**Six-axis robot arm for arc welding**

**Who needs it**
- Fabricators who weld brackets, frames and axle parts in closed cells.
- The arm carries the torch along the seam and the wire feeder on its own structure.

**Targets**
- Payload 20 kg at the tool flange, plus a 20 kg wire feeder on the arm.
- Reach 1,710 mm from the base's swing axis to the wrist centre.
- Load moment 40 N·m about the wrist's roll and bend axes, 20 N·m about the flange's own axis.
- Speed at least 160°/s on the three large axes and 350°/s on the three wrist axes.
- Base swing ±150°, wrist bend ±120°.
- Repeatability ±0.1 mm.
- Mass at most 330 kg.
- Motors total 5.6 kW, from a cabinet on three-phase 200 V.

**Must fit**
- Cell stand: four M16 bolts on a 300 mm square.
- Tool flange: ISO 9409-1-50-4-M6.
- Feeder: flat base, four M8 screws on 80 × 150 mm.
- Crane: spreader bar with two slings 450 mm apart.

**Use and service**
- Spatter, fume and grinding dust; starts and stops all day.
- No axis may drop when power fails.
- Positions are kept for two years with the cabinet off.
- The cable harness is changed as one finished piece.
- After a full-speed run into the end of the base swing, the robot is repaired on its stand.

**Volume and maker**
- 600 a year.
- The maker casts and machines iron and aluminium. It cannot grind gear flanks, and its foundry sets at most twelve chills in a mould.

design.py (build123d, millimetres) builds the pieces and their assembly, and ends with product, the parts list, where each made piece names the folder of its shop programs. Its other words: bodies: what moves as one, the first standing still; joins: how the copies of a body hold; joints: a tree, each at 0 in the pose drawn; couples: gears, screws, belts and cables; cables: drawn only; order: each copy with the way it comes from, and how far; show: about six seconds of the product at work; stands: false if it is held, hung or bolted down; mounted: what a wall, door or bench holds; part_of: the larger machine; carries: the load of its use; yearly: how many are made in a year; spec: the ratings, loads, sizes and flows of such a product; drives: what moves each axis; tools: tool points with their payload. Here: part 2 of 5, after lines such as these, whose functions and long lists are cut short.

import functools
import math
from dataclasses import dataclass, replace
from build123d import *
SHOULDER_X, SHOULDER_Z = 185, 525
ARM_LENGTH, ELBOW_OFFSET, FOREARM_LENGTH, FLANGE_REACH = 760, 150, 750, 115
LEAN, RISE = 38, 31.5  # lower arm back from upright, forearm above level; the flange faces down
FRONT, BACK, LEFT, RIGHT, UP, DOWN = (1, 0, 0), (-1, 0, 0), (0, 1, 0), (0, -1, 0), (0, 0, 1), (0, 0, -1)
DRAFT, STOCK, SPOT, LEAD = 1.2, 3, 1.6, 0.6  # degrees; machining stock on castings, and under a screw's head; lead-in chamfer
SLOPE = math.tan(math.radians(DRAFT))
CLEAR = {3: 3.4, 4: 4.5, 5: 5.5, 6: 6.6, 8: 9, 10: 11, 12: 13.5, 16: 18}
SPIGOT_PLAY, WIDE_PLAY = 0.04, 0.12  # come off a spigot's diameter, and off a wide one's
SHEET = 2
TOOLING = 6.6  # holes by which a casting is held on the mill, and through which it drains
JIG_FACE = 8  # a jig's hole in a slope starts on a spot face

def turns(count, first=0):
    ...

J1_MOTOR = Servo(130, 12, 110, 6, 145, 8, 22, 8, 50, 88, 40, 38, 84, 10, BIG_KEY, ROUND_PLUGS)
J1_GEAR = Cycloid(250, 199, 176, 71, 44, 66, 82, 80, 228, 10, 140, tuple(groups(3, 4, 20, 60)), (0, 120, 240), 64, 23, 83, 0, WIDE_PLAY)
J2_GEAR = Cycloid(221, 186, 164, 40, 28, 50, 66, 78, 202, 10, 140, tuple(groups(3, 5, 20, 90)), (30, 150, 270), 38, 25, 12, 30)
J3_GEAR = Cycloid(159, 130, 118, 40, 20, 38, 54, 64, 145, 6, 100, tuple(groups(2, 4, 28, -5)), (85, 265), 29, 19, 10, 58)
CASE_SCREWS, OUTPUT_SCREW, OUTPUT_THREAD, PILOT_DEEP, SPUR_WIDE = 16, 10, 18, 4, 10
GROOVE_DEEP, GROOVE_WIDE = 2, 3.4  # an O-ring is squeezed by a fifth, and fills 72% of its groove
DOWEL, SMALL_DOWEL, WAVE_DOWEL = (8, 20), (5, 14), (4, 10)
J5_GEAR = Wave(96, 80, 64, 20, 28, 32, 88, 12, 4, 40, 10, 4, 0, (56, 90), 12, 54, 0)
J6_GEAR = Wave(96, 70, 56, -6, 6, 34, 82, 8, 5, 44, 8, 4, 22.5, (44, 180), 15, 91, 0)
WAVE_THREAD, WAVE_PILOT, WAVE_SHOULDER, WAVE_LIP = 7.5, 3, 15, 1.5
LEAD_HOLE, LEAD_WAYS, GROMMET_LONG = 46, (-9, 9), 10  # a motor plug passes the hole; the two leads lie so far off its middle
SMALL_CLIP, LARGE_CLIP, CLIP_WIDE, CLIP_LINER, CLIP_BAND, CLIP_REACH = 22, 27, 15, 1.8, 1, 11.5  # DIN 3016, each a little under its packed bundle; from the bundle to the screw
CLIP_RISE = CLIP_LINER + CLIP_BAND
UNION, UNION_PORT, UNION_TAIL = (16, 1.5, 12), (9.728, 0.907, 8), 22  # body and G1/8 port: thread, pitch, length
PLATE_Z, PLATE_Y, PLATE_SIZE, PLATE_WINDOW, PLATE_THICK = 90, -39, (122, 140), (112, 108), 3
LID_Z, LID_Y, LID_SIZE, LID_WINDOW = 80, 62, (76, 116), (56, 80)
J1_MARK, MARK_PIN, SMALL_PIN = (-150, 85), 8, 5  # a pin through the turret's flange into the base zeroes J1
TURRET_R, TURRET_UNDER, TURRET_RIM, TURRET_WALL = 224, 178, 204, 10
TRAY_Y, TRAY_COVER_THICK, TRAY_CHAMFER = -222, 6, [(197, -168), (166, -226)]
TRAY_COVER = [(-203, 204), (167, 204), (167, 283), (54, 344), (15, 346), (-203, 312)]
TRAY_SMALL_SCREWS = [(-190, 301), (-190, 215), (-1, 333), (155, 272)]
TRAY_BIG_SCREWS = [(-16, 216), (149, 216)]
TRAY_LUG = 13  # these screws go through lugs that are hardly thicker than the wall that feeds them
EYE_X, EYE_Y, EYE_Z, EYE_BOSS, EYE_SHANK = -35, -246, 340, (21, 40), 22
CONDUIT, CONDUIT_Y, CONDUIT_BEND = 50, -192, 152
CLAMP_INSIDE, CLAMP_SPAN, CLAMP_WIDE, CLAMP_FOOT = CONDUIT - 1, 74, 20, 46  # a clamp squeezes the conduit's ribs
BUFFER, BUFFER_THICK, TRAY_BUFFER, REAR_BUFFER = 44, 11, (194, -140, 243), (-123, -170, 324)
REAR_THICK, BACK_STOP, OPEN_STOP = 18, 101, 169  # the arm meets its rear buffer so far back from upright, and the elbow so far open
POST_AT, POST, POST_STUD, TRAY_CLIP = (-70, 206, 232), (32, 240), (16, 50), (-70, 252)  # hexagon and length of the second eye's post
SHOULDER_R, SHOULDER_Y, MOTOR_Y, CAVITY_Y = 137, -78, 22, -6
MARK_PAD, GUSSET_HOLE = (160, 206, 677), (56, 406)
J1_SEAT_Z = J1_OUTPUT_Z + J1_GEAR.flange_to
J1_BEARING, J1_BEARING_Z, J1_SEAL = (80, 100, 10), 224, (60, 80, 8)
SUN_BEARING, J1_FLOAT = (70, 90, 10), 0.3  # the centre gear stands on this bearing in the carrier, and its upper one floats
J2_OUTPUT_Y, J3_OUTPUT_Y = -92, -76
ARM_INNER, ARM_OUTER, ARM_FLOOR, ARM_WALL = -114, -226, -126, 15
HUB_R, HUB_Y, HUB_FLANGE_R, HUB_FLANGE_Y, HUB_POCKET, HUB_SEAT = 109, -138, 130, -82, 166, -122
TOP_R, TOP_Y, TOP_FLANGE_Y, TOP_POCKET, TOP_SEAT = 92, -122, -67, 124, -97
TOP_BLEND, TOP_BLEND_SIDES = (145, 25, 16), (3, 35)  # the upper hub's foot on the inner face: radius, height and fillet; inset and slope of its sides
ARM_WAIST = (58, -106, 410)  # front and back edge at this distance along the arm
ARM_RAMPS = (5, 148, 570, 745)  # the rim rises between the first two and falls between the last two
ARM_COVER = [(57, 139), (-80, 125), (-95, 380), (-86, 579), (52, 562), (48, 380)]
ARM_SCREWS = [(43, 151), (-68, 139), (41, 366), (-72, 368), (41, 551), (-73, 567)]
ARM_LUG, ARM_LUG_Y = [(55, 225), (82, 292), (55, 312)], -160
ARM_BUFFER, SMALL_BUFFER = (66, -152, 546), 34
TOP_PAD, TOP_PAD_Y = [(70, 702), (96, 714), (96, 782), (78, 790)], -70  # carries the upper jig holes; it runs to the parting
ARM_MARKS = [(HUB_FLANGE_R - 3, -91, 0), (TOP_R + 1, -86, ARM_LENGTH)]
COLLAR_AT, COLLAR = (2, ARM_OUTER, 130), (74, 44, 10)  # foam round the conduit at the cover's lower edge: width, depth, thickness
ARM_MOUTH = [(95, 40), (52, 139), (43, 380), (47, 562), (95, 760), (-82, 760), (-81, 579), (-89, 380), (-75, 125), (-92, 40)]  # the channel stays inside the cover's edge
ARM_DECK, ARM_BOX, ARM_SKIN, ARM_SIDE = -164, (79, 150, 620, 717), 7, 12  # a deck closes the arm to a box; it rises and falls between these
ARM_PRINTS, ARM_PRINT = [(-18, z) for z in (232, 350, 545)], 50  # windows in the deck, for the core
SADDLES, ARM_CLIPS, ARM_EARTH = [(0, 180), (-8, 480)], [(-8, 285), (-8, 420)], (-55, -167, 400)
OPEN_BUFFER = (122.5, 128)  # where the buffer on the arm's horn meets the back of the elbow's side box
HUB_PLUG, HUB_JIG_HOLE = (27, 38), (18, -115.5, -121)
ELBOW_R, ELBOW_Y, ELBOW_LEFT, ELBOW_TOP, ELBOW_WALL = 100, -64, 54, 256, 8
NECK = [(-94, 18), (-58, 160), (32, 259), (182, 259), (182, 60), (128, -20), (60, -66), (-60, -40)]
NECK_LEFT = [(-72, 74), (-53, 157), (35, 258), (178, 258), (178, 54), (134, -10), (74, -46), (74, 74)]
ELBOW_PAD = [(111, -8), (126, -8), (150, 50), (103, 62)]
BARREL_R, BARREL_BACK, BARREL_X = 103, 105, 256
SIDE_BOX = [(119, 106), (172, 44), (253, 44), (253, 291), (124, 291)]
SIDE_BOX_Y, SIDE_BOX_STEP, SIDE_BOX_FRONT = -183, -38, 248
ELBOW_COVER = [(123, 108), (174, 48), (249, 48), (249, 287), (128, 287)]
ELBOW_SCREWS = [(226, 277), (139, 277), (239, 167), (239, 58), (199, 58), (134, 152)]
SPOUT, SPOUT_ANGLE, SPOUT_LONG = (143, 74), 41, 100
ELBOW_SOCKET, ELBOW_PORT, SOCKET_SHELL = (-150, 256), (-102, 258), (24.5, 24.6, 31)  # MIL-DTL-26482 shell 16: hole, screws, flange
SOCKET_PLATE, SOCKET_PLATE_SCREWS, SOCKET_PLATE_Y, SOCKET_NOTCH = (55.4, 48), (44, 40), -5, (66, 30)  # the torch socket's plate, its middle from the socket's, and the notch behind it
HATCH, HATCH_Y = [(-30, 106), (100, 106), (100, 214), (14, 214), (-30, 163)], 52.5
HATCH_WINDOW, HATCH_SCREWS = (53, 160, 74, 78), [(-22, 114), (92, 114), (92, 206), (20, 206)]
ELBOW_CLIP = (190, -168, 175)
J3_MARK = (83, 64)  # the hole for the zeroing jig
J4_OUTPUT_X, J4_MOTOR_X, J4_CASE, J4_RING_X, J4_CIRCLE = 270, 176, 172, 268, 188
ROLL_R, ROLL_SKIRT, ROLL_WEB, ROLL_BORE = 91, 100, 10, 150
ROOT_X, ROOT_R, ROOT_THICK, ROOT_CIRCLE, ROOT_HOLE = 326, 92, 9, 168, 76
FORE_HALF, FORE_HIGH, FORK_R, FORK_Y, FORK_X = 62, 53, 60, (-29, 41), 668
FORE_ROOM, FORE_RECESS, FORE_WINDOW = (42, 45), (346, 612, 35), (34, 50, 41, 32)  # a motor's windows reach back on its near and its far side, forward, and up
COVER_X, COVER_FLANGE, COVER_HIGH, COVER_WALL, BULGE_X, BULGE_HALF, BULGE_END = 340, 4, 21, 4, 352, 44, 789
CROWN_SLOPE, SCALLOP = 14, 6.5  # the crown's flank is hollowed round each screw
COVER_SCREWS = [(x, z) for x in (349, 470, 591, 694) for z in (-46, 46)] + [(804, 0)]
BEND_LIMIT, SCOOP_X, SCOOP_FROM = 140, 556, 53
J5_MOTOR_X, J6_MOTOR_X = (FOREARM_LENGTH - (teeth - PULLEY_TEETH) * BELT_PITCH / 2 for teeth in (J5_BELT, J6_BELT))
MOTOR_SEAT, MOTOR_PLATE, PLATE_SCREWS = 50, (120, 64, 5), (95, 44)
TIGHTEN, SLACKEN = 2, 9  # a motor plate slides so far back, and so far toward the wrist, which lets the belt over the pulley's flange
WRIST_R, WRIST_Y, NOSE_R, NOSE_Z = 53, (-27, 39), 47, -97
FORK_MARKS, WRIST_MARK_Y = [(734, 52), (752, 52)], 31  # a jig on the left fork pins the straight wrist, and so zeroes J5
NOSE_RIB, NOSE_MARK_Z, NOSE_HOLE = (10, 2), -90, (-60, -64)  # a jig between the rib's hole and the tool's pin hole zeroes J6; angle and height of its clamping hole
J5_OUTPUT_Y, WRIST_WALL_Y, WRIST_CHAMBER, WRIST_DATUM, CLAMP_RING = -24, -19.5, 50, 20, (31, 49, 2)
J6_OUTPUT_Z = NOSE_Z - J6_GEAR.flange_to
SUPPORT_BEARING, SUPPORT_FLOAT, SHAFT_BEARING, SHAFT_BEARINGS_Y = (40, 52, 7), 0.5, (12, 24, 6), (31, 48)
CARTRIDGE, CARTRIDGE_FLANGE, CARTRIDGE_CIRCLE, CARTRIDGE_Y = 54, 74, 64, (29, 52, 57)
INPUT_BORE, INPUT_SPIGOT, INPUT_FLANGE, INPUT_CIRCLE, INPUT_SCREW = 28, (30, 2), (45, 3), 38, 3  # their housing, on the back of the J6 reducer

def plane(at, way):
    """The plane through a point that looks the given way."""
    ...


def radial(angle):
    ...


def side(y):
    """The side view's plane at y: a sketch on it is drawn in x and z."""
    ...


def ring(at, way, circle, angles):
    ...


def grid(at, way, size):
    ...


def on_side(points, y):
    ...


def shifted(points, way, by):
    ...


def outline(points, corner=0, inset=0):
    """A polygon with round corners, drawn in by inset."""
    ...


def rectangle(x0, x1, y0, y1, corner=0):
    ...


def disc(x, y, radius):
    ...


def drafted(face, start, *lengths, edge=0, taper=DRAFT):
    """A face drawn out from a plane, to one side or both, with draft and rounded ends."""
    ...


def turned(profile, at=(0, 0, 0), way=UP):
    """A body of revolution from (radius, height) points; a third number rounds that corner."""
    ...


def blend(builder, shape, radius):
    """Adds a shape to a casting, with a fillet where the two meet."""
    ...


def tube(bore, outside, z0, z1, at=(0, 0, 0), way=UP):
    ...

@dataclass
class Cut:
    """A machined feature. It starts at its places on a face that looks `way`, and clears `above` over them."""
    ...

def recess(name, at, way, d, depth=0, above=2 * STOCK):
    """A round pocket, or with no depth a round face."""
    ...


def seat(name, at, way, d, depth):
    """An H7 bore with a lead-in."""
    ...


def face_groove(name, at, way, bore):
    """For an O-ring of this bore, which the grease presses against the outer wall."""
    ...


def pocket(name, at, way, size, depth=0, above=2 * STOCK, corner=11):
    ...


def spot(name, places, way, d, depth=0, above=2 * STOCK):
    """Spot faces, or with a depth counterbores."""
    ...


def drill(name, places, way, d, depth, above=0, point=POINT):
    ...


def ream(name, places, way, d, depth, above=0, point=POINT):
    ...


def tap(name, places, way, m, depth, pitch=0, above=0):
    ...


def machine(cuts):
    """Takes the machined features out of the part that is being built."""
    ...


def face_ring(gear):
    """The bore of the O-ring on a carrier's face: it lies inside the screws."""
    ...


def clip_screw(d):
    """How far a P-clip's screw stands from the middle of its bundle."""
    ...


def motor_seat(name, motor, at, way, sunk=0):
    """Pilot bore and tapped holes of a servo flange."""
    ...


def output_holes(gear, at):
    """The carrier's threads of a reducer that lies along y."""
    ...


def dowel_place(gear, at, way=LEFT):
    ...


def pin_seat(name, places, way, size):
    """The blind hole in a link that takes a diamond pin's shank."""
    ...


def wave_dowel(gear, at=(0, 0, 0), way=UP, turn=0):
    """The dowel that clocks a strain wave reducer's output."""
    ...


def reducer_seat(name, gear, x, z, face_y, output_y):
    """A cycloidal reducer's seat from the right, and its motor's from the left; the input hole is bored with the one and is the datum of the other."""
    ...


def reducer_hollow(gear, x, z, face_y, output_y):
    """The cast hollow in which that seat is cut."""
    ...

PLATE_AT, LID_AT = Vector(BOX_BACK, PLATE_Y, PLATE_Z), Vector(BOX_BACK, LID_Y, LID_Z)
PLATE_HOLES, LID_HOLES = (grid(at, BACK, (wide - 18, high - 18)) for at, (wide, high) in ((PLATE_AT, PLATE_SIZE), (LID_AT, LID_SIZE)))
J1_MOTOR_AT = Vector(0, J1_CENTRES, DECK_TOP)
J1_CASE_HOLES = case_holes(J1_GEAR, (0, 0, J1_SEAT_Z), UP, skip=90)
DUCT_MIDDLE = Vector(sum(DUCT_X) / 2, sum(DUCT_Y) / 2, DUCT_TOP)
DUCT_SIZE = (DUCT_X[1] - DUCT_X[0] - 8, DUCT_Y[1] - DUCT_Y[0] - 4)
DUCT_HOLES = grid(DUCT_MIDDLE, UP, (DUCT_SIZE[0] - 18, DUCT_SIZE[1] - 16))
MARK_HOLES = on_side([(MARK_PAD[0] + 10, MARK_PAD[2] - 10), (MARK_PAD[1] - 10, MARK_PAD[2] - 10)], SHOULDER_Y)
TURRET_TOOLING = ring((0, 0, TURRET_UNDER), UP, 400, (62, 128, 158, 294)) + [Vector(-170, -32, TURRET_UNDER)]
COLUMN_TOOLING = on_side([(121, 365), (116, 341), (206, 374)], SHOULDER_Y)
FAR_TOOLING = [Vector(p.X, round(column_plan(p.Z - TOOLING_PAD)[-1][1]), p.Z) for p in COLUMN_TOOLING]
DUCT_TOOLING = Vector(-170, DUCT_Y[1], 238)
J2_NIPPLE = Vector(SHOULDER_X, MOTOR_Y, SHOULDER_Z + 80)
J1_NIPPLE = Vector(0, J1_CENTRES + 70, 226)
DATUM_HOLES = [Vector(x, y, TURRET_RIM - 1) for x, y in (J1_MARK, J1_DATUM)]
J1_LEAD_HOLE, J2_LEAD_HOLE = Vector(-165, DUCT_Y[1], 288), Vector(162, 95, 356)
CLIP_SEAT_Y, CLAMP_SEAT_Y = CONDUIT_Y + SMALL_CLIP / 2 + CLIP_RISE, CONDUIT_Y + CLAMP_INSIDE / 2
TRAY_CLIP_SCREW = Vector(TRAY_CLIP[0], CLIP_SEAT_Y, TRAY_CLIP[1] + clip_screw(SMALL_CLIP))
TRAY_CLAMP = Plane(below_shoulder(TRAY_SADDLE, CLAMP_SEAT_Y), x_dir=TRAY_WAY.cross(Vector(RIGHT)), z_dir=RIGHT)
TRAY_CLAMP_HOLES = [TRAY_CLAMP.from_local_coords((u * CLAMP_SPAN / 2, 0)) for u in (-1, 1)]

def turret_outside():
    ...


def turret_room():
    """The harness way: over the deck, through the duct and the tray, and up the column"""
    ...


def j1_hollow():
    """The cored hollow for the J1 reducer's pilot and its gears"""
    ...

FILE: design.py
def turret_cuts():
    seal_z = J1_BEARING_Z + J1_BEARING[2]
    return [drill("tooling holes", TURRET_TOOLING, DOWN, TOOLING, 46, above=1),
            drill("tooling holes in the column", COLUMN_TOOLING, RIGHT, 5, 16, above=2),
            drill("tooling holes in the far wall", FAR_TOOLING, LEFT, 5, 2 * TURRET_WALL, above=1),
            drill("tooling hole in the duct", [DUCT_TOOLING], LEFT, 5, TURRET_WALL + 4),
            recess("J1 case face", (0, 0, J1_SEAT_Z), DOWN, J1_GEAR.outside + 16, above=7),
            seat("J1 reducer pilot", (0, 0, J1_SEAT_Z), DOWN, J1_GEAR.pilot, 18),
            recess("J1 gear room", (0, 0, J1_SEAT_Z + 18), DOWN, 192, J1_BEARING_Z - J1_SEAT_Z - 18, 0),
            seat("centre gear bearing seat", (0, 0, J1_BEARING_Z), DOWN, J1_BEARING[1], J1_BEARING[2] + J1_FLOAT),
            recess("room over the inner ring", (0, 0, seal_z + J1_FLOAT), DOWN, 92, 1 - J1_FLOAT, 0),
            seat("tube seal seat", (0, 0, seal_z + 1), DOWN, J1_SEAL[1], J1_SEAL[2]),
            recess("tube hole", (0, 0, seal_z + 1 + J1_SEAL[2]), DOWN, J1_SEAL[0] + 4, 16, 0),
            tap("J1 case screws", J1_CASE_HOLES, DOWN, J1_GEAR.case_screw, 20),
            spot("datum hole faces", DATUM_HOLES, UP, 16, above=8), ream("J1 zeroing and datum holes", DATUM_HOLES, UP, MARK_PIN, TURRET_RIM - TURRET_UNDER + 1),
            pocket("J1 motor face", J1_MOTOR_AT, UP, (J1_MOTOR.square + 3,) * 2, above=8),
            recess("J1 motor ring seat", J1_MOTOR_AT, UP, J1_MOTOR.pilot + 2 * GROOVE_WIDE, GROOVE_DEEP, 0),
            *motor_seat("J1", J1_MOTOR, J1_MOTOR_AT, UP, GROOVE_DEEP),
            pocket("rear buffer seat", REAR_BUFFER, UP, (BUFFER + 10,) * 2, above=9),
            tap("rear buffer thread", [REAR_BUFFER], UP, 8, 19),
            recess("lifting post face", POST_AT, UP, 44, above=24), tap("lifting post thread", [POST_AT], UP, POST_STUD[0], POST_STUD[1] / 2 + 4),
            recess("J1 pinion room", J1_MOTOR_AT - (0, 0, J1_MOTOR.pilot_high + 1), UP, 66, 54, 0),
            pocket("duct face", DUCT_MIDDLE, UP, (DUCT_SIZE[0] + 12, DUCT_SIZE[1] + 14), corner=11),
            tap("duct cover screws", DUCT_HOLES, UP, 6, 11),
            pocket("tray face", (-5, TRAY_Y, 275), RIGHT, (430, 196)),
            tap("tray cover screws", on_side(TRAY_SMALL_SCREWS, TRAY_Y), RIGHT, 6, TRAY_LUG + 2),
            tap("tray cover lifting screws", on_side(TRAY_BIG_SCREWS, TRAY_Y), RIGHT, 10, TRAY_LUG + 3),
            recess("harness clip seat", TRAY_CLIP_SCREW, RIGHT, 28), tap("harness clip screw", [TRAY_CLIP_SCREW], RIGHT, 6, 12),
            recess("conduit saddle", TRAY_CLAMP.origin, RIGHT, CONDUIT + 6), *[recess("conduit clamp seat", p, RIGHT, 28) for p in TRAY_CLAMP_HOLES],
            tap("conduit clamp screws", TRAY_CLAMP_HOLES, RIGHT, 6, 12),
            *reducer_seat("J2", J2_GEAR, SHOULDER_X, SHOULDER_Z, SHOULDER_Y, J2_OUTPUT_Y),
            pocket("zero mark pad", ((MARK_PAD[0] + MARK_PAD[1]) / 2, SHOULDER_Y, MARK_PAD[2] - 12), RIGHT, (90, 44)),
            tap("zeroing jig holes", MARK_HOLES, RIGHT, 5, 6, above=2),
            tap("tooling hole in the gusset", on_side([GUSSET_HOLE], SHOULDER_Y), RIGHT, 5, 6, above=2),
            spot("J2 nipple face", [J2_NIPPLE], LEFT, 16),
            tap("J2 grease inlet", [J2_NIPPLE], LEFT, 6, 8),
            drill("J2 grease way", [J2_NIPPLE], LEFT, 5, 30),
            spot("J1 nipple face", [J1_NIPPLE], LEFT, 16, above=8),
            tap("J1 grease inlet", [J1_NIPPLE], LEFT, 6, 8),
            drill("J1 grease way", [J1_NIPPLE], LEFT, 5, 40),
            recess("way for the J1 leads", J1_LEAD_HOLE, LEFT, LEAD_HOLE, 20, 1),
            recess("way for the J2 leads", J2_LEAD_HOLE, LEFT, LEAD_HOLE, 37, 1),
            pocket("buffer seat", Vector(TRAY_BUFFER) + (12, BUFFER / 2 + 3, 0), RIGHT, (24, BUFFER + 24), above=70),
            tap("buffer stud", [TRAY_BUFFER], FRONT, 8, 14)]


def make_turret():
    with BuildPart() as turret:
        add(turret_outside())
        add(turret_room(), mode=Mode.SUBTRACT)
        add(j1_hollow(), mode=Mode.SUBTRACT)
        machine(turret_cuts())
    return turret.part


TRAY_COVER_Y = TRAY_Y - TRAY_COVER_THICK
EYE_AT = Vector(EYE_X, EYE_Y, EYE_Z)
LIFT_PLATE, LIFT_PLATE_SCREWS = (120, 60), (106, 46)
LIFT_PLATE_AT = Vector(EYE_X, TRAY_COVER_Y - SPOT, 263)  # on the cast face, under the eye's boss
LIFT_PLATE_HOLES = grid(LIFT_PLATE_AT, RIGHT, LIFT_PLATE_SCREWS)


@functools.cache
def tray_cover_outside():
    r, high = EYE_BOSS
    with BuildPart() as boss:
        with BuildSketch(Plane.XY.offset(EYE_Z - high - 5)):
            with Locations((EYE_X, EYE_Y)):
                Circle(r)
            with BuildLine():
                Polyline((EYE_X - r, EYE_Y), (EYE_X + r, EYE_Y), (EYE_X + r + 1, TRAY_Y + 2), (EYE_X - r - 1, TRAY_Y + 2), close=True)
            make_face()
        extrude(amount=high + 15)
        add(drafted(rectangle(EYE_X - 50, EYE_X + 50, EYE_Z - high, EYE_Z + STOCK), side(TRAY_Y + 2), 60), mode=Mode.INTERSECT)
        fillet(boss.faces().sort_by(Axis.Z)[0].edges().filter_by(lambda e: e.center().Y < TRAY_Y), 8)
    with BuildPart() as cover:
        add(drafted(outline(TRAY_COVER, 6), side(TRAY_Y + 2), TRAY_COVER_THICK + 2 + SPOT, edge=2))
        add(boss.part)
    return cover.part


def tray_cover_cuts():
    small, big = on_side(TRAY_SMALL_SCREWS, TRAY_COVER_Y), on_side(TRAY_BIG_SCREWS, TRAY_COVER_Y)
    return [pocket("joint face", (-18, TRAY_Y, 275), LEFT, (400, 170)),
            spot("screw faces", small, RIGHT, 13), drill("screws", small, RIGHT, CLEAR[6], TRAY_COVER_THICK + 1),
            spot("lifting screw faces", big, RIGHT, 19), drill("lifting screws", big, RIGHT, CLEAR[10], TRAY_COVER_THICK + 1),
            spot("eye face", [EYE_AT], UP, 34), tap("lifting eye", [EYE_AT], UP, 12, EYE_SHANK + 4),
            tap("lifting plate screws", LIFT_PLATE_HOLES, RIGHT, 4, TRAY_COVER_THICK + SPOT + 1)]


def make_tray_cover():
    with BuildPart() as cover:
        add(tray_cover_outside())
        machine(tray_cover_cuts())
    return cover.part


# ================================================================ lower arm
HUB_HOLES = output_holes(J2_GEAR, (0, HUB_SEAT, 0))
TOP_HOLES = output_holes(J3_GEAR, (0, TOP_SEAT, ARM_LENGTH))
PLUGS = [Vector(HUB_PLUG[0], HUB_SEAT, HUB_PLUG[1]), Vector(0, TOP_SEAT, ARM_LENGTH)]
ARM_TOOLING = on_side([(x, z) for z in (225, 330, 525, 605) for x in (-55, 20)], ARM_INNER)
CLAMPS = on_side(SADDLES, CLAMP_SEAT_Y)
CLAMP_HOLES = [at + (u * CLAMP_SPAN / 2, 0, 0) for at in CLAMPS for u in (-1, 1)]
ARM_CLIP_HOLES = shifted(on_side(ARM_CLIPS, CLIP_SEAT_Y), FRONT, clip_screw(SMALL_CLIP))
AT_BACK_STOP = Rot(0, BACK_STOP, 0) * Pos(-SHOULDER_X, 0, -SHOULDER_Z)  # the turret, seen from the arm that lies on its rear buffer
AT_OPEN_STOP = Pos(0, 0, ARM_LENGTH) * Rot(0, LEAN - RISE - OPEN_STOP, 0)  # the elbow, when it is open to its buffer
HORN = Plane(AT_OPEN_STOP * plane((OPEN_BUFFER[0] - BUFFER_THICK, ARM_INNER, OPEN_BUFFER[1]), FRONT).location)


def arm_outline(inset=0):
    """The lower arm from the side: two hubs, a hollow front edge and a full back edge."""
    low, top, (front, back, waist) = HUB_R - inset, TOP_R - inset, ARM_WAIST
    at = lambda r, a, z=0: (r * math.cos(math.radians(a)), z + r * math.sin(math.radians(a)))
    with BuildSketch() as sketch:
        with BuildLine():
            ThreePointArc(at(low, 179), at(low, 270), at(low, 16))
            ThreePointArc(at(low, 16), (front - inset, waist), at(top, -12, ARM_LENGTH))
            ThreePointArc(at(top, -12, ARM_LENGTH), at(top, 90, ARM_LENGTH), at(top, 176, ARM_LENGTH))
            ThreePointArc(at(top, 176, ARM_LENGTH), (back + inset, waist), at(low, 179))
        make_face()
    return sketch.face()


def arm_box(inset=0, corner=0):
    """The box under the harness channel, seen from the front and drawn right across the arm."""
    with BuildPart() as box:
        extrude(Plane.YZ * outline(list(zip((ARM_INNER - 1, ARM_DECK, ARM_DECK, ARM_INNER - 1), ARM_BOX)), corner, inset), amount=200, both=True)
    return box.part


@functools.cache
def lower_arm_outside():
    parting, rim, (z0, z1, z2, z3) = side(ARM_INNER), ARM_OUTER - 2, ARM_RAMPS
    with BuildPart() as arm:
        loft([side(ARM_INNER) * arm_outline(), side(rim - 10) * arm_outline((ARM_INNER - rim + 10) * SLOPE)])
        with BuildSketch(Plane.YZ):  # the rim rises from each hub to the cover
            with BuildLine():
                Line((HUB_Y, -150), (HUB_Y, z0))
                Spline((HUB_Y, z0), (rim, z1), tangents=[(0, 1), (0, 1)], tangent_scalars=[0.6, 1.2])
                Line((rim, z1), (rim, z2))
                Spline((rim, z2), (TOP_Y - 4, z3), tangents=[(0, 1), (0, 1)], tangent_scalars=[1.1, 0.7])
                Polyline((TOP_Y - 4, z3), (TOP_Y - 4, 900), (-300, 900), (-300, -150), (HUB_Y, -150))
            make_face()
        extrude(amount=200, both=True, mode=Mode.SUBTRACT)
        fillet([e for e in arm.edges() if e.bounding_box().max.Y < ARM_INNER - 5 and e.bounding_box().size.Z > 8], 8)
        with BuildPart(mode=Mode.SUBTRACT) as channel:
            loft([side(ARM_FLOOR) * arm_outline(ARM_WALL + 4), side(rim - 5) * arm_outline(ARM_WALL + 1)])
            extrude(side(0) * rectangle(-200, 200, 44, ARM_LENGTH - 25), amount=300, mode=Mode.INTERSECT)
            loft([side(ARM_FLOOR + 1) * outline(ARM_MOUTH, inset=2.5), side(rim - 6) * outline(ARM_MOUTH)], mode=Mode.INTERSECT)
            add(arm_box(), mode=Mode.SUBTRACT)
            add(turned([(0, ARM_INNER), (HUB_R - 6, ARM_INNER), (HUB_R - 10, HUB_Y + 1, 4), (0, HUB_Y + 1)], way=LEFT), mode=Mode.SUBTRACT)
            for x, z in ARM_SCREWS:  # bosses for the cover's screws, tied to the walls
                add(drafted(rectangle(*((x - 10, 100) if x > 0 else (-130, x + 10)), z - 11, z + 11, 9), side(ARM_FLOOR + 2), ARM_FLOOR - rim + 2), mode=Mode.SUBTRACT)
            for x, y, z in (*CLAMP_HOLES, *ARM_CLIP_HOLES, ARM_EARTH):  # posts for clamps, clips and the earth screw
                add(drafted(disc(x, z, 9), side(ARM_FLOOR + 2), ARM_FLOOR - y + 2 + SPOT), mode=Mode.SUBTRACT)
            for x, y, z in CLAMPS:  # webs on which the conduits lie
                add(drafted(rectangle(x - CLAMP_SPAN / 2, x + CLAMP_SPAN / 2, z - 4, z + 4), side(ARM_FLOOR + 2), ARM_FLOOR - y + 2 + SPOT), mode=Mode.SUBTRACT)
        add(turned([(0, ARM_INNER - 7), (HUB_FLANGE_R - 14, ARM_INNER - 7, 16), (HUB_FLANGE_R, ARM_INNER), (HUB_FLANGE_R - 1, HUB_FLANGE_Y + STOCK), (0, HUB_FLANGE_Y + STOCK)], way=LEFT))
        add(turned([(0, ARM_INNER), (TOP_R, ARM_INNER), (TOP_R - 1.2, TOP_FLANGE_Y + STOCK), (0, TOP_FLANGE_Y + STOCK)], (0, 0, ARM_LENGTH), LEFT))
        (reach, high, corner), (inset, slope) = TOP_BLEND, TOP_BLEND_SIDES
        with BuildPart():  # a blend leads the upper hub's side loads into the box
            add(turned([(0, ARM_INNER), (reach, ARM_INNER), (TOP_R - 2, ARM_INNER + high, corner), (TOP_R - 3, TOP_FLANGE_Y), (0, TOP_FLANGE_Y)], (0, 0, ARM_LENGTH), LEFT))
            add(drafted(arm_outline(inset), parting, ARM_INNER - TOP_FLANGE_Y, taper=slope), mode=Mode.INTERSECT)
        add(drafted(outline(ARM_LUG, 3), parting, ARM_INNER - ARM_LUG_Y, edge=2))
        add(drafted(outline(TOP_PAD, 4), parting, ARM_INNER - TOP_PAD_Y, edge=2))
        (x, y, z), half = ARM_BUFFER, SMALL_BUFFER / 2 + 2
        add(drafted(rectangle(x - 14, x + STOCK, z - half, z + half, 2), parting, ARM_INNER - y + half))
        (x, y, z), half = REAR_BUFFER, BUFFER / 2 + 3  # a pad on the back meets the rear buffer squarely
        add(AT_BACK_STOP * drafted(rectangle(x - half, x + half, z + REAR_THICK - 1, z + REAR_THICK + 24, 4), parting, ARM_INNER - y + half, edge=3))
        (x, z), half = OPEN_BUFFER, SMALL_BUFFER / 2 + 2  # a horn behind the upper hub carries the elbow's opening buffer
        add(AT_OPEN_STOP * drafted(rectangle(x - BUFFER_THICK - 16, x - BUFFER_THICK, z - half, z + half, 3), parting, half, -half))
        add(AT_OPEN_STOP * drafted(outline([(x - BUFFER_THICK - 4, z - half + 2), (x - BUFFER_THICK - 4, z + half - 2), (44, z + 30), (50, 62)], 3), parting, 7, -7, edge=2))
        for z, d, floor, gear, output_y in ((0, HUB_POCKET, HUB_SEAT - STOCK, J2_GEAR, J2_OUTPUT_Y), (ARM_LENGTH, TOP_POCKET, ARM_INNER - 2, J3_GEAR, J3_OUTPUT_Y)):
            r = gear.output / 2 - STOCK
            add(turned([(0, floor), (d / 2 - STOCK - 1, floor, 4), (d / 2 - STOCK + 1, floor - 70), (0, floor - 70)], (0, 0, z), LEFT), mode=Mode.SUBTRACT)
            add(turned([(0, STOCK), (r - 1, STOCK, 3), (r, 30), (0, 30)], (0, output_y, z), LEFT), mode=Mode.SUBTRACT)
    return arm.part


@functools.cache
def lower_arm_room():
    """The cored box, which makes the arm stiff in torsion without its cover"""
    with BuildPart() as room:
        add(arm_box(ARM_SKIN, 4))
        extrude(side(0) * arm_outline(ARM_SIDE), amount=200, mode=Mode.INTERSECT)
        add([drafted(disc(x, z, ARM_PRINT / 2), side(ARM_DECK + ARM_SKIN + 2), ARM_SKIN + 3) for x, z in ARM_PRINTS])
        for x, _, z in (*CLAMP_HOLES, ARM_EARTH):  # bosses keep the tapped holes blind
            add(turned([(0, 0), (9, 0), (7, 15, 3), (0, 15)], (x, ARM_DECK + 1, z), LEFT), mode=Mode.SUBTRACT)
        x, y, z = ARM_BUFFER
        add(drafted(rectangle(x - 25, x, z - 9, z + 9, 6), side(ARM_DECK), ARM_DECK - y - 8, edge=3), mode=Mode.SUBTRACT)
    return room.part


def lower_arm_cuts():
    cuts = []
    for name, gear, z, r, flange_y, output_y, holes, d, seat_y, plug in (("J2", J2_GEAR, 0, HUB_FLANGE_R, HUB_FLANGE_Y, J2_OUTPUT_Y, HUB_HOLES, HUB_POCKET, HUB_SEAT, PLUGS[0]),
                                                                         ("J3", J3_GEAR, ARM_LENGTH, TOP_R, TOP_FLANGE_Y, J3_OUTPUT_Y, TOP_HOLES, TOP_POCKET, TOP_SEAT, PLUGS[1])):
        cuts += [recess(f"{name} hub face", (0, flange_y, z), LEFT, 2 * r + 6),
                 recess(f"{name} room for the case", (0, flange_y, z), LEFT, gear.pilot + 6, flange_y - output_y - PILOT_DEEP, 0),
                 seat(f"{name} carrier pilot", (0, output_y + PILOT_DEEP, z), LEFT, gear.output, PILOT_DEEP),
                 face_groove(f"{name} carrier ring groove", (0, output_y, z), LEFT, face_ring(gear)),
                 pin_seat(f"{name} carrier dowel", dowel_place(gear, (0, output_y, z)), LEFT, DOWEL),
                 recess(f"{name} screw recess", (0, seat_y, z), RIGHT, d, above=72),
                 drill(f"{name} carrier screws", holes, RIGHT, CLEAR[OUTPUT_SCREW], output_y - seat_y + 1),
                 tap(f"{name} grease outlet", [plug], RIGHT, 12, output_y - seat_y + 3.2, pitch=1.5)]
    return [*cuts,
            recess("grease way from the carrier's bore to the J2 outlet", (0, J2_OUTPUT_Y, 0), LEFT, face_ring(J2_GEAR) - 7, 2, 0),
            drill("tooling holes", ARM_TOOLING, LEFT, TOOLING, ARM_INNER - ARM_DECK + 1),
            pocket("cover face", (-20, ARM_OUTER, 360), RIGHT, (220, 540)),
            tap("cover screws", on_side(ARM_SCREWS, ARM_OUTER), RIGHT, 6, 12),
            *[pocket("conduit clamp seat", at, RIGHT, (CLAMP_SPAN + 24, 24), corner=10.5) for at in CLAMPS],
            *[recess("clip seat", at, RIGHT, 24) for at in ARM_CLIP_HOLES], recess("earth face", ARM_EARTH, RIGHT, 24),
            tap("clamp and clip screws", CLAMP_HOLES + ARM_CLIP_HOLES, RIGHT, 6, 12),
            tap("earth screw", [ARM_EARTH], RIGHT, 5, 10),
            pocket("buffer seat", (ARM_BUFFER[0] + 14, ARM_INNER, ARM_BUFFER[2]), LEFT, (28, SMALL_BUFFER + 26), ARM_INNER - ARM_BUFFER[1] + SMALL_BUFFER / 2 + 3, 0),
            tap("buffer stud", [ARM_BUFFER], FRONT, 8, 16),
            tap("opening buffer stud", [HORN.origin], tuple(HORN.z_dir), 8, 13),
            tap("zeroing jig holes", [Vector(p) + (0, 0, u * 7) for p in ARM_MARKS for u in (-1, 1)], FRONT, 5, 6, above=4),
            recess("jig hole face", HUB_JIG_HOLE, RIGHT, JIG_FACE), tap("jig hole in the hub", [HUB_JIG_HOLE], RIGHT, 5, 8)]


def make_lower_arm():
    with BuildPart() as arm:
        add(lower_arm_outside())
        add(lower_arm_room(), mode=Mode.SUBTRACT)
        machine(lower_arm_cuts())
    return arm.part


# ================================================================ elbow
J4_AXIS = Vector(0, 0, ELBOW_OFFSET)
BARREL_HOLES = ring(J4_AXIS + (BARREL_X, 0, 0), FRONT, J4_CIRCLE, turns(8, 22.5))
SHELF_HOLES = grid((80, -6, ELBOW_TOP), UP, (48, 72))
SOCKET_AT, PORT_AT = (Vector(SIDE_BOX_FRONT, y, z) for y, z in (ELBOW_SOCKET, ELBOW_PORT))
SOCKET_HOLES = grid(SOCKET_AT, FRONT, (SOCKET_SHELL[1],) * 2)
SOCKET_PLATE_HOLES = grid(SOCKET_AT + (0, SOCKET_PLATE_Y, 0), FRONT, SOCKET_PLATE_SCREWS)
J3_NIPPLE, J3_LEAD_HOLE = Vector(0, -14, -ELBOW_R + 3), Vector(LEAD_WAYS[1], HATCH_Y + SHEET, 166)
ELBOW_CLIP_SEAT = Vector(ELBOW_CLIP) + (0, SMALL_CLIP / 2 + CLIP_RISE, 0)
ELBOW_CLIP_SCREW = ELBOW_CLIP_SEAT + (clip_screw(SMALL_CLIP), 0, 0)
SPOUT_WAY = Vector(math.cos(math.radians(SPOUT_ANGLE)), 0, math.sin(math.radians(SPOUT_ANGLE)))
SPOUT_AT = Vector(SPOUT[0], SIDE_BOX_Y - 1, SPOUT[1])

@functools.cache
def elbow_housing_outside():
    parting, nose = side(0), BARREL_X + STOCK
    with BuildPart() as barrel:
        add(turned([(0, BARREL_BACK), (BARREL_R - 36, BARREL_BACK, 20), (BARREL_R, BARREL_BACK + 55, 60), (BARREL_R, nose + 5), (0, nose + 5)], J4_AXIS, FRONT))
        add(drafted(rectangle(0, nose + 2, -50, 350), parting, 120, -120), mode=Mode.INTERSECT)
    with BuildPart() as housing:
        add(drafted(outline(NECK, 36), parting, -ELBOW_Y, edge=28))
        add(drafted(outline(NECK, 36), parting, -MOTOR_Y - 1, edge=16))
        blend(housing, turned([(0, ELBOW_Y - STOCK), (ELBOW_R - 3, ELBOW_Y - STOCK), (ELBOW_R, 0), (ELBOW_R - 0.8, MOTOR_Y + STOCK, 12), (0, MOTOR_Y + STOCK)], way=LEFT), 10)
        blend(housing, barrel.part, 10)
        add(drafted(outline(NECK_LEFT, 14), parting, -ELBOW_LEFT, edge=12))
        add(drafted(outline(SIDE_BOX, 10), parting, -SIDE_BOX_Y + STOCK, -3))
        add(drafted(rectangle(228, nose - 1, 38, 60, 4), parting, 11, -11))  # zero mark lugs of J4
        add(drafted(rectangle(228, nose + 2, ELBOW_OFFSET - 14, ELBOW_OFFSET + 14, 4), parting, BARREL_R + 12, edge=3))
        add(drafted(outline(ELBOW_PAD, 5), parting, -ELBOW_Y + 8, edge=3))  # zero mark pad of J3
        add(drafted(rectangle(-14, 32, -ELBOW_R - 1, -80, 4), parting, 40, -3))  # boss of the grease inlet
        add(reducer_hollow(J3_GEAR, 0, 0, ELBOW_Y, J3_OUTPUT_Y), mode=Mode.SUBTRACT)
    return housing.part


@functools.cache
def elbow_room():
    """The hollow for the J4 cartridge and the harness"""
    bore = J4_CASE / 2
    with BuildPart() as box:
        add(drafted(outline(SIDE_BOX, 8, ELBOW_WALL + 4), side(SIDE_BOX_Y - STOCK - 1), SIDE_BOX_Y + 46, edge=5, taper=0))
        add(turned([(0, 190), (BARREL_R, 190, 4), (BARREL_R, 300), (0, 300)], J4_AXIS, FRONT), mode=Mode.SUBTRACT)
        for x, z in ELBOW_SCREWS:
            add(turned([(0, -6), (11, -6), (10, 26, 6), (0, 26)], (x, SIDE_BOX_Y, z), LEFT), mode=Mode.SUBTRACT)
        x, y, z = ELBOW_CLIP_SCREW  # a post on the barrel carries the harness clip
        add(drafted(rectangle(x - 7, x + 7, z - 8, z + 8, 4), side(0), SPOT - y, taper=0), mode=Mode.SUBTRACT)
    with BuildPart() as room:
        add(box.part)
        add(tube(0, CLAMP_INSIDE, -14, 25, SPOUT_AT, tuple(SPOUT_WAY)))  # this notch and the cover's spout clamp the conduit's ribs
        add(turned([(0, BARREL_BACK + 10), (BARREL_R - 42, BARREL_BACK + 10, 14), (BARREL_R - 10, BARREL_BACK + 60, 40), (BARREL_R - 10, 215, 6), (bore - STOCK, 228, 6), (bore - STOCK, BARREL_X + 8), (0, BARREL_X + 8)], J4_AXIS, FRONT))
        add(drafted(outline([(-56, 104), (-42, 153), (38, 238), (165, 238), (165, 104)], 18), side(0), -ELBOW_Y - ELBOW_WALL - 2, -ELBOW_LEFT + ELBOW_WALL + 2, edge=16))
        add(drafted(outline([(92, 120), (160, 120), (160, 56), (124, 4), (102, 4)], 10), side(0), -ELBOW_Y - 20, -ELBOW_LEFT + ELBOW_WALL + 4, edge=8))
    return room.part


def elbow_housing_cuts():
    return [*reducer_seat("J3", J3_GEAR, 0, 0, ELBOW_Y, J3_OUTPUT_Y),
            pocket("cover face", (186, SIDE_BOX_Y, 167), RIGHT, (160, 270)),
            tap("cover screws", on_side(ELBOW_SCREWS, SIDE_BOX_Y), RIGHT, 6, 14),
            recess("harness clip seat", ELBOW_CLIP_SCREW, RIGHT, 24), tap("harness clip screw", [ELBOW_CLIP_SCREW], RIGHT, 6, 12),
            ream("J3 zeroing jig hole", on_side([J3_MARK], ELBOW_Y), RIGHT, SMALL_PIN, 9),
            pocket("hatch face", (35, HATCH_Y, 160), LEFT, (136, 114)),
            pocket("way out for the J4 motor", (HATCH_WINDOW[0], HATCH_Y, HATCH_WINDOW[1]), LEFT, HATCH_WINDOW[2:], 14, 0),
            recess("way for the J3 leads", J3_LEAD_HOLE - (0, SHEET, 0), LEFT, LEAD_HOLE + 2, 18, 0),
            tap("hatch screws", on_side(HATCH_SCREWS, HATCH_Y), LEFT, 5, 16),
            recess("barrel face", J4_AXIS + (BARREL_X, 0, 0), FRONT, 2 * BARREL_R + 30),
            seat("J4 cartridge bore", J4_AXIS + (BARREL_X, 0, 0), FRONT, J4_CASE, 38),
            tap("J4 cartridge screws", BARREL_HOLES, FRONT, 5, 13),
            pocket("socket face", (SIDE_BOX_FRONT, -134, ELBOW_SOCKET[1]), FRONT, (112, 58)),
            pocket("socket notch, open to the cover", SOCKET_AT - (0, 15, 0), FRONT, SOCKET_NOTCH, 9, 1, 6),
            tap("socket plate screws", SOCKET_PLATE_HOLES, FRONT, 3, 9),
            tap("air port", [PORT_AT], FRONT, UNION[0], UNION[2] + 3, pitch=UNION[1]),
            pocket("shelf face", (70, -5, ELBOW_TOP), UP, (100, 150)),
            pocket("feeder face", (186, SIDE_BOX_STEP + 45, ELBOW_TOP), UP, (170, 90), above=40),
            tap("shelf screws", SHELF_HOLES, UP, 8, 16),
            spot("J3 nipple face", [J3_NIPPLE], DOWN, 16),
            tap("J3 grease inlet", [J3_NIPPLE], DOWN, 6, 8),
            drill("J3 grease way", [J3_NIPPLE], DOWN, 5, 36)]


def make_elbow_housing():
    with BuildPart() as housing:
        add(elbow_housing_outside())
        add(elbow_room(), mode=Mode.SUBTRACT)
        machine(elbow_housing_cuts())
    return housing.part


def spout(radius, y0, ahead=0, straight=18):
    """Half a cone from the elbow cover's mouth into its crown."""
    with BuildPart() as part:
        add(turned([(0, -6 - ahead), (radius, -6 - ahead), (radius, straight, 40), (radius - 17, SPOUT_LONG - 30 + radius, 8), (0, SPOUT_LONG - 28 + radius)], SPOUT_AT, tuple(SPOUT_WAY)))
        mouth = Plane(SPOUT_AT - SPOUT_WAY * (2 + ahead), z_dir=SPOUT_WAY + (0, 2 * SLOPE, 0))
        split(bisect_by=mouth)
        split(bisect_by=side(y0))
    return part.part


@functools.cache
def elbow_cover_outside():
    back = SIDE_BOX_Y + 2
    with BuildPart() as cover:
        add(drafted(outline(ELBOW_COVER, 8), side(back), COVER_FLANGE + 2 + SPOT, edge=2))
        blend(cover, drafted(outline(ELBOW_COVER, 12, 19), side(SIDE_BOX_Y - 2), 14, edge=6, taper=14), 4)
        add(spout(CONDUIT / 2 + 6, back))
    return cover.part


@functools.cache
def elbow_cover_room():
    back = SIDE_BOX_Y + 3
    with BuildPart() as room:
        add(drafted(outline(ELBOW_COVER, 9, 23), side(back), 14.5, edge=3, taper=14))
        add(spout(CLAMP_INSIDE / 2, back, 6, 26))
    return room.part


def elbow_cover_cuts():
    holes = on_side(ELBOW_SCREWS, SIDE_BOX_Y - COVER_FLANGE)
    return [pocket("joint face", (183, SIDE_BOX_Y, 167), LEFT, (160, 270)),
            spot("screw faces", holes, RIGHT, 12), drill("screws", holes, RIGHT, CLEAR[6], COVER_FLANGE + 1)]


def make_elbow_cover():
    with BuildPart() as cover:
        add(elbow_cover_outside())
        add(elbow_cover_room(), mode=Mode.SUBTRACT)
        machine(elbow_cover_cuts())
    return cover.part


# ================================================================ forearm
ROOT_HOLES = ring((ROOT_X + ROOT_THICK, 0, 0), FRONT, ROOT_CIRCLE, turns(6))
ROOT_DOWEL = Vector(ROOT_X, 0, -ROOT_CIRCLE / 2)
J5_AXIS = Vector(FOREARM_LENGTH, 0, 0)
J5_FLANGE_Y = J5_OUTPUT_Y - J5_GEAR.flange_from
J5_CASE_HOLES = ring(J5_AXIS + (0, J5_FLANGE_Y, 0), RIGHT, J5_GEAR.case_circle, turns(J5_GEAR.case_screws))
CARTRIDGE_HOLES = ring(J5_AXIS + (0, CARTRIDGE_Y[1], 0), LEFT, CARTRIDGE_CIRCLE, turns(4, 45))
WRIST_MOTORS = [(Vector(J5_MOTOR_X, -MOTOR_SEAT, 0), RIGHT), (Vector(J6_MOTOR_X, MOTOR_SEAT, 0), LEFT)]
PLATE_SHIFT = Vector((SLACKEN - TIGHTEN) / 2, 0, 0)  # from a motor to the middle of its plate's screws
ROOT_CUTTER = (50, 6)  # the screws' faces on the root flange are scallops of this size


def forearm_outline(x0, inset=0):
    with BuildSketch() as sketch:
        with Locations((FOREARM_LENGTH, 0)):
            Circle(FORK_R - inset)
        add(rectangle(x0, FOREARM_LENGTH, -FORE_HIGH + inset, FORE_HIGH - inset))
        fillet([v for v in sketch.vertices() if x0 + 1 < v.X < FOREARM_LENGTH], 40)
    return sketch.face()


@functools.cache
def forearm_outside():
    back, front, raw = ROOT_X - PILOT_DEEP - STOCK, ROOT_X + ROOT_THICK + 1, FORE_HALF + STOCK + 1
    with BuildPart() as root:
        add(tube(0, 2 * ROOT_R, back - 5, front + 5, way=FRONT))
        add(drafted(rectangle(back - 2, front + 2, -120, 120), Plane.XY, 100, -100), mode=Mode.INTERSECT)
    with BuildPart() as arm:
        extrude(side(0) * forearm_outline(front - 4), amount=raw + 2, both=True)
        add(turned([(0, front - 4), (77, front - 4), (74, front + 4, 12), (56, front + 22, 40), (48, front + 60), (0, front + 60)], way=FRONT))
        add(drafted(rectangle(300, 900, -raw, raw), Plane.XY, 100, -100), mode=Mode.INTERSECT)
        add(root.part)
        add(drafted(rectangle(FORK_X, 900, *FORK_Y, 10), Plane.XY, 70, -70, taper=-DRAFT), mode=Mode.SUBTRACT)
        for up in (1, -1):  # scoops for the wrist's nose at full bend
            nose = Vector(math.cos(math.radians(BEND_LIMIT)), 0, up * math.sin(math.radians(BEND_LIMIT)))
            with BuildSketch(Plane(J5_AXIS + nose * SCOOP_FROM, x_dir=(0, -up, 0), z_dir=nose)):
                with BuildLine():
                    trough = CenterArc((0, 0), NOSE_R + 3.5, 184, 172)
                    Polyline(trough @ 1, trough @ 1 + (trough % 1) * 70, trough @ 0 - (trough % 0) * 70, trough @ 0)
                make_face()
            extrude(amount=170, dir=nose, mode=Mode.SUBTRACT)
            add(tube(0, 300, -10, 130, (SCOOP_X, 6, up * (FORE_HIGH + 150)), (1, 0, -up * 0.07)), mode=Mode.SUBTRACT)
    return arm.part


@functools.cache
def forearm_room():
    """The motor bay, its windows and the belt recesses"""
    (half, high), (x0, x1, recess_high) = FORE_ROOM, FORE_RECESS
    with BuildPart() as room:
        extrude(side(0) * outline([(x0, -high), (560, -high), (605, -36), (648, -5), (648, 5), (605, 36), (560, high), (x0, high)], 6), amount=half, both=True)
        fillet(room.edges().filter_by(lambda e: abs(e.center().Y) > half - 1), 4)
        add(tube(0, ROOT_HOLE, ROOT_X - 12, x0 + 5, way=FRONT))
        near, far, ahead, up = FORE_WINDOW
        for (x, _, _), way in WRIST_MOTORS:  # a motor goes in by the near window, and is plugged through the far one
            for behind, hand in ((near, 1), (far, -1)):
                extrude(side(0) * rectangle(x - behind, x + ahead, -up, up, 6), amount=FORE_HALF, dir=Vector(way) * hand)
        for way in (1, -1):
            extrude(side(way * (MOTOR_SEAT + STOCK)) * rectangle(x0 + 12, x1, -recess_high, recess_high, 10), amount=16, dir=(0, way, 0))
    return room.part


def forearm_cuts():
    cuts = [recess("root face", (ROOT_X - PILOT_DEEP, 0, 0), BACK, 2 * ROOT_R + 6, above=8),
            Cut("spigot", "root pilot", BACK, [Vector(ROOT_X - PILOT_DEEP, 0, 0)], (ROLL_BORE - WIDE_PLAY, 2 * ROOT_R + 6), PILOT_DEEP),
            drill("root screws", shifted(ROOT_HOLES, BACK, ROOT_THICK), BACK, CLEAR[5], ROOT_THICK + 2),
            ream("root dowel", [ROOT_DOWEL], BACK, SMALL_DOWEL[0], SMALL_DOWEL[1] / 2 + 0.8),
            Cut("back", "root screw faces", BACK, ring((ROOT_X + ROOT_THICK, 0, 0), FRONT, ROOT_CIRCLE + ROOT_CUTTER[0] - 11, turns(6)), *ROOT_CUTTER)]
    for at, way in WRIST_MOTORS:
        cuts += [pocket("cover face", ((COVER_X + 820) / 2 - 0.5, way[1] * FORE_HALF, 0), way, (821 - COVER_X, 176)),
                 tap("cover screws", on_side(COVER_SCREWS, way[1] * FORE_HALF), way, 4, 8),
                 pocket("motor plate seat", at + PLATE_SHIFT, way, (MOTOR_PLATE[0] + TIGHTEN + SLACKEN + 4, MOTOR_PLATE[1] + 8), above=14, corner=6.5),
                 tap("motor plate screws", grid(at + PLATE_SHIFT, way, PLATE_SCREWS), way, 4, 10)]
    return [*cuts,
            recess("J5 flange recess", J5_AXIS + (0, -FORE_HALF, 0), RIGHT, J5_GEAR.outside + 2, FORE_HALF + J5_FLANGE_Y, 0),
            seat("J5 reducer pilot", J5_AXIS + (0, J5_FLANGE_Y, 0), RIGHT, J5_GEAR.body, FORK_Y[0] - J5_FLANGE_Y + 1),
            tap("J5 case screws", J5_CASE_HOLES, RIGHT, J5_GEAR.case_screw, 10),
            recess("cartridge recess", J5_AXIS + (0, FORE_HALF, 0), LEFT, CARTRIDGE_FLANGE + 2, FORE_HALF - CARTRIDGE_Y[1], 0),
            seat("cartridge pilot", J5_AXIS + (0, CARTRIDGE_Y[1], 0), LEFT, CARTRIDGE, CARTRIDGE_Y[1] - FORK_Y[1] + 1),
            tap("cartridge screws", CARTRIDGE_HOLES, LEFT, 4, 13),
            tap("zeroing jig holes", [(x, y, 3 - FORK_R) for x, y in FORK_MARKS], DOWN, 6, 8, above=4)]


def make_forearm():
    with BuildPart() as arm:
        add(forearm_outside())
        add(forearm_room(), mode=Mode.SUBTRACT)
        machine(forearm_cuts())
    return arm.part


def bulge(inset):
    """The outline of the crown over a belt."""
    with BuildSketch() as sketch:
        add(rectangle(BULGE_X + inset, BULGE_END - BULGE_HALF, -BULGE_HALF + inset, BULGE_HALF - inset))
        with Locations((BULGE_END - BULGE_HALF, 0)):
            Circle(BULGE_HALF - inset)
        fillet(sketch.vertices().group_by(Axis.X)[0], 18 - inset)
    return sketch.face()


def crown(inset, y, high, edge):
    """The crown, or drawn in its hollow, with a scallop at each screw beside it."""
    with BuildPart() as part:
        add(drafted(bulge(inset), side(y), high, edge=edge, taper=CROWN_SLOPE))
        for x, z in COVER_SCREWS[2:-1]:
            add(drafted(disc(x, z, SCALLOP + inset), side(y + 1), high + 2, taper=-CROWN_SLOPE), mode=Mode.SUBTRACT)
    return part.part


@functools.cache
def forearm_cover_outside():
    """Joint face on y = 0, crown toward -y."""
    with BuildPart() as cover:
        add(drafted(forearm_outline(COVER_X, 0.5), side(2), COVER_FLANGE + 2 + SPOT, edge=1.5))
        blend(cover, crown(-1, -2, COVER_HIGH - 2, 9), 2)
    return cover.part


def forearm_cover_room():
    return crown(COVER_WALL - 2, 3, COVER_HIGH - COVER_WALL + 4, 5)


def forearm_cover_cuts():
    holes = on_side(COVER_SCREWS, -COVER_FLANGE)
    return [pocket("joint face", (575, 0, 0), LEFT, (500, 140)),
            spot("screw faces", holes, RIGHT, 9), drill("screws", holes, RIGHT, CLEAR[4], COVER_FLANGE + 1)]


def make_forearm_cover():
    with BuildPart() as cover:
        add(forearm_cover_outside())
        add(forearm_cover_room(), mode=Mode.SUBTRACT)
        machine(forearm_cover_cuts())
    return cover.part


# ================================================================ wrist
J5_OUTPUT_HOLES = ring((0, WRIST_WALL_Y, 0), RIGHT, J5_GEAR.output_circle, turns(J5_GEAR.output_screws))
J6_CASE_HOLES = ring((0, 0, NOSE_Z), UP, J6_GEAR.case_circle, turns(J6_GEAR.case_screws, J6_GEAR.first_screw))
J6_FLOOR = J6_OUTPUT_Z + J6_GEAR.body_to + 1  # of the J6 reducer's bore; it stays 5 below the fork's swing
INPUT_ROOF = J6_FLOOR + INPUT_FLANGE[1] + INPUT_SCREW  # over the input housing's screws


@functools.cache
def wrist_body_outside():
    y0, y1, parting = WRIST_Y[0] - STOCK, WRIST_Y[1] + STOCK, Plane.YZ
    with BuildPart() as barrel:
        add(turned([(0, y0 - 4), (WRIST_R + 3, y0 - 4), (WRIST_R + 3, y0 + 9), (WRIST_R, y0 + 13, 4), (WRIST_R, y1 - 22, 4), (WRIST_R + 4, y1 - 17, 4), (WRIST_R + 4, y1 + 4), (0, y1 + 4)], way=LEFT))
        add(drafted(rectangle(y0 - 1, y1 + 1, -100, 100), parting, 70, -70), mode=Mode.INTERSECT)
    with BuildPart() as nose:
        add(turned([(0, NOSE_Z - 10), (NOSE_R, NOSE_Z - 10), (NOSE_R, -63, 10), (26, -35), (0, -35)]))
        add(drafted(rectangle(-100, 100, NOSE_Z - STOCK - 1, 0), parting, 70, -70), mode=Mode.INTERSECT)
    with BuildPart() as body:
        add(barrel.part)
        add(nose.part)
        add(drafted(rectangle(-NOSE_R - NOSE_RIB[1], -30, NOSE_Z - STOCK, -64, 2), parting, NOSE_RIB[0] / 2, -NOSE_RIB[0] / 2, edge=1))
    return body.part


@functools.cache
def wrist_room():
    """The cored hollows for the mitre gears and the J6 reducer"""
    with BuildPart() as room:
        add(turned([(0, WRIST_WALL_Y + STOCK), (WRIST_CHAMBER / 2 - 2.5, WRIST_WALL_Y + STOCK, 4), (WRIST_CHAMBER / 2 - 2.5, WRIST_Y[1] + 6), (0, WRIST_Y[1] + 6)], way=LEFT))
        add(turned([(0, NOSE_Z - 6), (J6_GEAR.body / 2 - STOCK, NOSE_Z - 6), (J6_GEAR.body / 2 - STOCK, J6_FLOOR - STOCK, 4),
                    (INPUT_BORE / 2 - STOCK, J6_FLOOR - STOCK, 3), (INPUT_BORE / 2 - STOCK, -10), (0, -10)]))
    return room.part


def wrist_body_cuts():
    swing, bearing_y = 2 * FORK_R + 6, WRIST_Y[1] - SUPPORT_BEARING[2] - SUPPORT_FLOAT  # the bearing slides, as the J5 reducer places the wrist
    return [recess("right face", (0, WRIST_Y[0], 0), RIGHT, swing, above=28),
            seat("J5 output pilot", (0, WRIST_Y[0], 0), RIGHT, J5_GEAR.output, WAVE_PILOT),
            drill("J5 output screws", shifted(J5_OUTPUT_HOLES, RIGHT, WRIST_WALL_Y - J5_OUTPUT_Y), RIGHT, CLEAR[4], 12),
            pin_seat("J5 output dowel", wave_dowel(J5_GEAR, (0, J5_OUTPUT_Y, 0), RIGHT), RIGHT, WAVE_DOWEL),
            recess("left face", (0, WRIST_Y[1], 0), LEFT, swing, above=12),
            seat("support bearing seat", (0, WRIST_Y[1], 0), LEFT, SUPPORT_BEARING[1], WRIST_Y[1] - bearing_y),
            recess("gear chamber", (0, bearing_y, 0), LEFT, WRIST_CHAMBER, bearing_y - WRIST_WALL_Y, 0),
            seat("datum hole", (0, WRIST_WALL_Y, 0), LEFT, WRIST_DATUM, WRIST_WALL_Y - WRIST_Y[0] + STOCK + 2),
            recess("nose face", (0, 0, NOSE_Z), DOWN, 2 * NOSE_R + 6),
            seat("J6 reducer pilot", (0, 0, NOSE_Z), DOWN, J6_GEAR.body, J6_FLOOR - NOSE_Z),
            recess("room for the input housing's flange", (0, 0, J6_FLOOR), DOWN, INPUT_FLANGE[0] + 2, INPUT_ROOF - J6_FLOOR, 0),
            seat("input housing seat", (0, 0, INPUT_ROOF), DOWN, INPUT_BORE, -INPUT_ROOF - 16),
            tap("J6 case screws", J6_CASE_HOLES, DOWN, J6_GEAR.case_screw, 12),
            ream("J5 zeroing jig hole", [(-WRIST_R - 4, WRIST_MARK_Y, 0)], BACK, SMALL_PIN, 9),
            ream("J6 zeroing jig hole", [(0, -NOSE_R - NOSE_RIB[1], NOSE_MARK_Z)], RIGHT, SMALL_PIN, 8),
            tap("J6 zeroing jig clamp", ring((0, 0, NOSE_HOLE[1]), UP, 2 * NOSE_R, NOSE_HOLE[:1]), radial(NOSE_HOLE[0]), 4, 7, above=1)]


def make_wrist_body():
    with BuildPart() as body:
        add(wrist_body_outside())
        add(wrist_room(), mode=Mode.SUBTRACT)
        machine(wrist_body_cuts())
    return body.part


# ================================================================ sheet pieces
def holed(face, places, d):
    """A flat with round holes."""
    with BuildSketch() as sketch:
        add(face)
        with Locations(*places):
            Circle(d / 2, mode=Mode.SUBTRACT)
    return sketch.face()


def plate(face, thick):
    with BuildPart() as part:
        extrude(face, amount=thick, dir=UP)
    return part.part


def flat_of(points, at, way):
    return [tuple(plane(at, way).to_local_coords(Vector(p)))[:2] for p in points]


def make_arm_cover():
    with BuildSketch() as sketch:
        with BuildLine():
            low_front, low_back, back, top_back, top_front, front = ARM_COVER
            Line(low_front, low_back)
            ThreePointArc(low_back, back, top_back)
            Line(top_back, top_front)
            ThreePointArc(top_front, front, low_front)
        make_face()
        fillet(sketch.vertices(), 6)
    return plate(holed(sketch.face(), ARM_SCREWS, CLEAR[6]), SHEET)


def make_conduit_collar():
    """Soft foam, glued under the arm cover's lower edge: it keeps the edge off the conduit, and yields as that bends."""
    (wide, deep, thick), middle = COLLAR, CONDUIT_Y - 4 - ARM_OUTER
    with BuildPart() as collar:
        with BuildSketch():
            add(rectangle(-wide / 2, wide / 2, 0, deep, 1))
            SlotCenterPoint((0, deep), (0, middle), CONDUIT, mode=Mode.SUBTRACT)
        extrude(amount=thick)
    return collar.part


def make_duct_cover():
    return plate(holed(rectangle(-DUCT_SIZE[0] / 2, DUCT_SIZE[0] / 2, -DUCT_SIZE[1] / 2, DUCT_SIZE[1] / 2, 5), flat_of(DUCT_HOLES, DUCT_MIDDLE, UP), CLEAR[6]), SHEET)


def make_motor_hatch():
    """The J4 motor is unplugged, unscrewed and taken out behind it"""
    return plate(holed(holed(outline(HATCH, 6), HATCH_SCREWS, CLEAR[5]), [(J3_LEAD_HOLE.X, J3_LEAD_HOLE.Z)], LEAD_HOLE), SHEET)


POWER_INLET, POWER_SHELL = (0, 30), ((82, 35), (103, 32), (113, 43), 5)  # heavy-duty bulkhead housing 16B: cut-out, screws, flange, its thickness
MODULE_SIZE = (14.6, 30)  # of the four inserts in its frame
MODULES = [(POWER_INLET[0] + (k - 1.5) * MODULE_SIZE[0], POWER_INLET[1]) for k in range(4)]  # J2, J1, J3 and the wrist's motors
SIGNAL_INLET, INLET_SHELL = (-24, -26), (31, 29.36, 36.5)  # MIL-DTL-26482 shell 20, mounted from behind: hole, screws, flange
POWER_HOLES, INLET_HOLES = grid((*POWER_INLET, 0), UP, POWER_SHELL[1]), grid((*SIGNAL_INLET, 0), UP, (INLET_SHELL[1],) * 2)
AIR_INLET, PLATE_EARTH = (34, -41), (7, -41)
BRACKET_WIDE, BRACKET_Y, BRACKET_LONG, BRACKET_CLIP, BRACKET_HOLES = 30, (-4, 24), 100, 90, [(-8, 15), (8, 15)]
BRACKET_SCREWS = [(clip_screw(LARGE_CLIP) + x, -y) for x, y in BRACKET_HOLES]
BOARD_SIZE, BOARD_SCREWS, BOARD_THICK, SPACER = (48, 68), (38, 58), 1.6, 10
BOARD_CORNER, BOARD_PLUG, HOLDER_PEGS = 2, (-16, 0), [(6, 23.24), (-6, -23.24)]  # pegs of a Keystone 2460 cell holder
BOARD_HOLES = grid((0, 0, 0), UP, BOARD_SCREWS)


def rear_flat(size, holes, at):
    return holed(rectangle(-size[0] / 2, size[0] / 2, -size[1] / 2, size[1] / 2, 6), flat_of(holes, at, BACK), CLEAR[6])


def make_connector_plate():
    """Drawn out of the box, it lets the harness's inserts be taken off its back"""
    with BuildSketch() as sketch:
        add(rear_flat(PLATE_SIZE, PLATE_HOLES, PLATE_AT))
        with Locations(POWER_INLET):
            RectangleRounded(*POWER_SHELL[0], 1, mode=Mode.SUBTRACT)
        for holes, d in ((POWER_HOLES, 4), ([SIGNAL_INLET], INLET_SHELL[0]), (INLET_HOLES, 3), ([PLATE_EARTH, *BRACKET_SCREWS], CLEAR[5]), ([AIR_INLET], UNION[0] + 0.5)):
            with Locations(*holes):
                Circle(d / 2, mode=Mode.SUBTRACT)
    return plate(sketch.face(), PLATE_THICK)


def make_battery_lid():
    """Carries the battery board, so that the cell is changed with the cabinet plugged in"""
    return plate(holed(rear_flat(LID_SIZE, LID_HOLES, LID_AT), BOARD_HOLES, CLEAR[3]), PLATE_THICK)
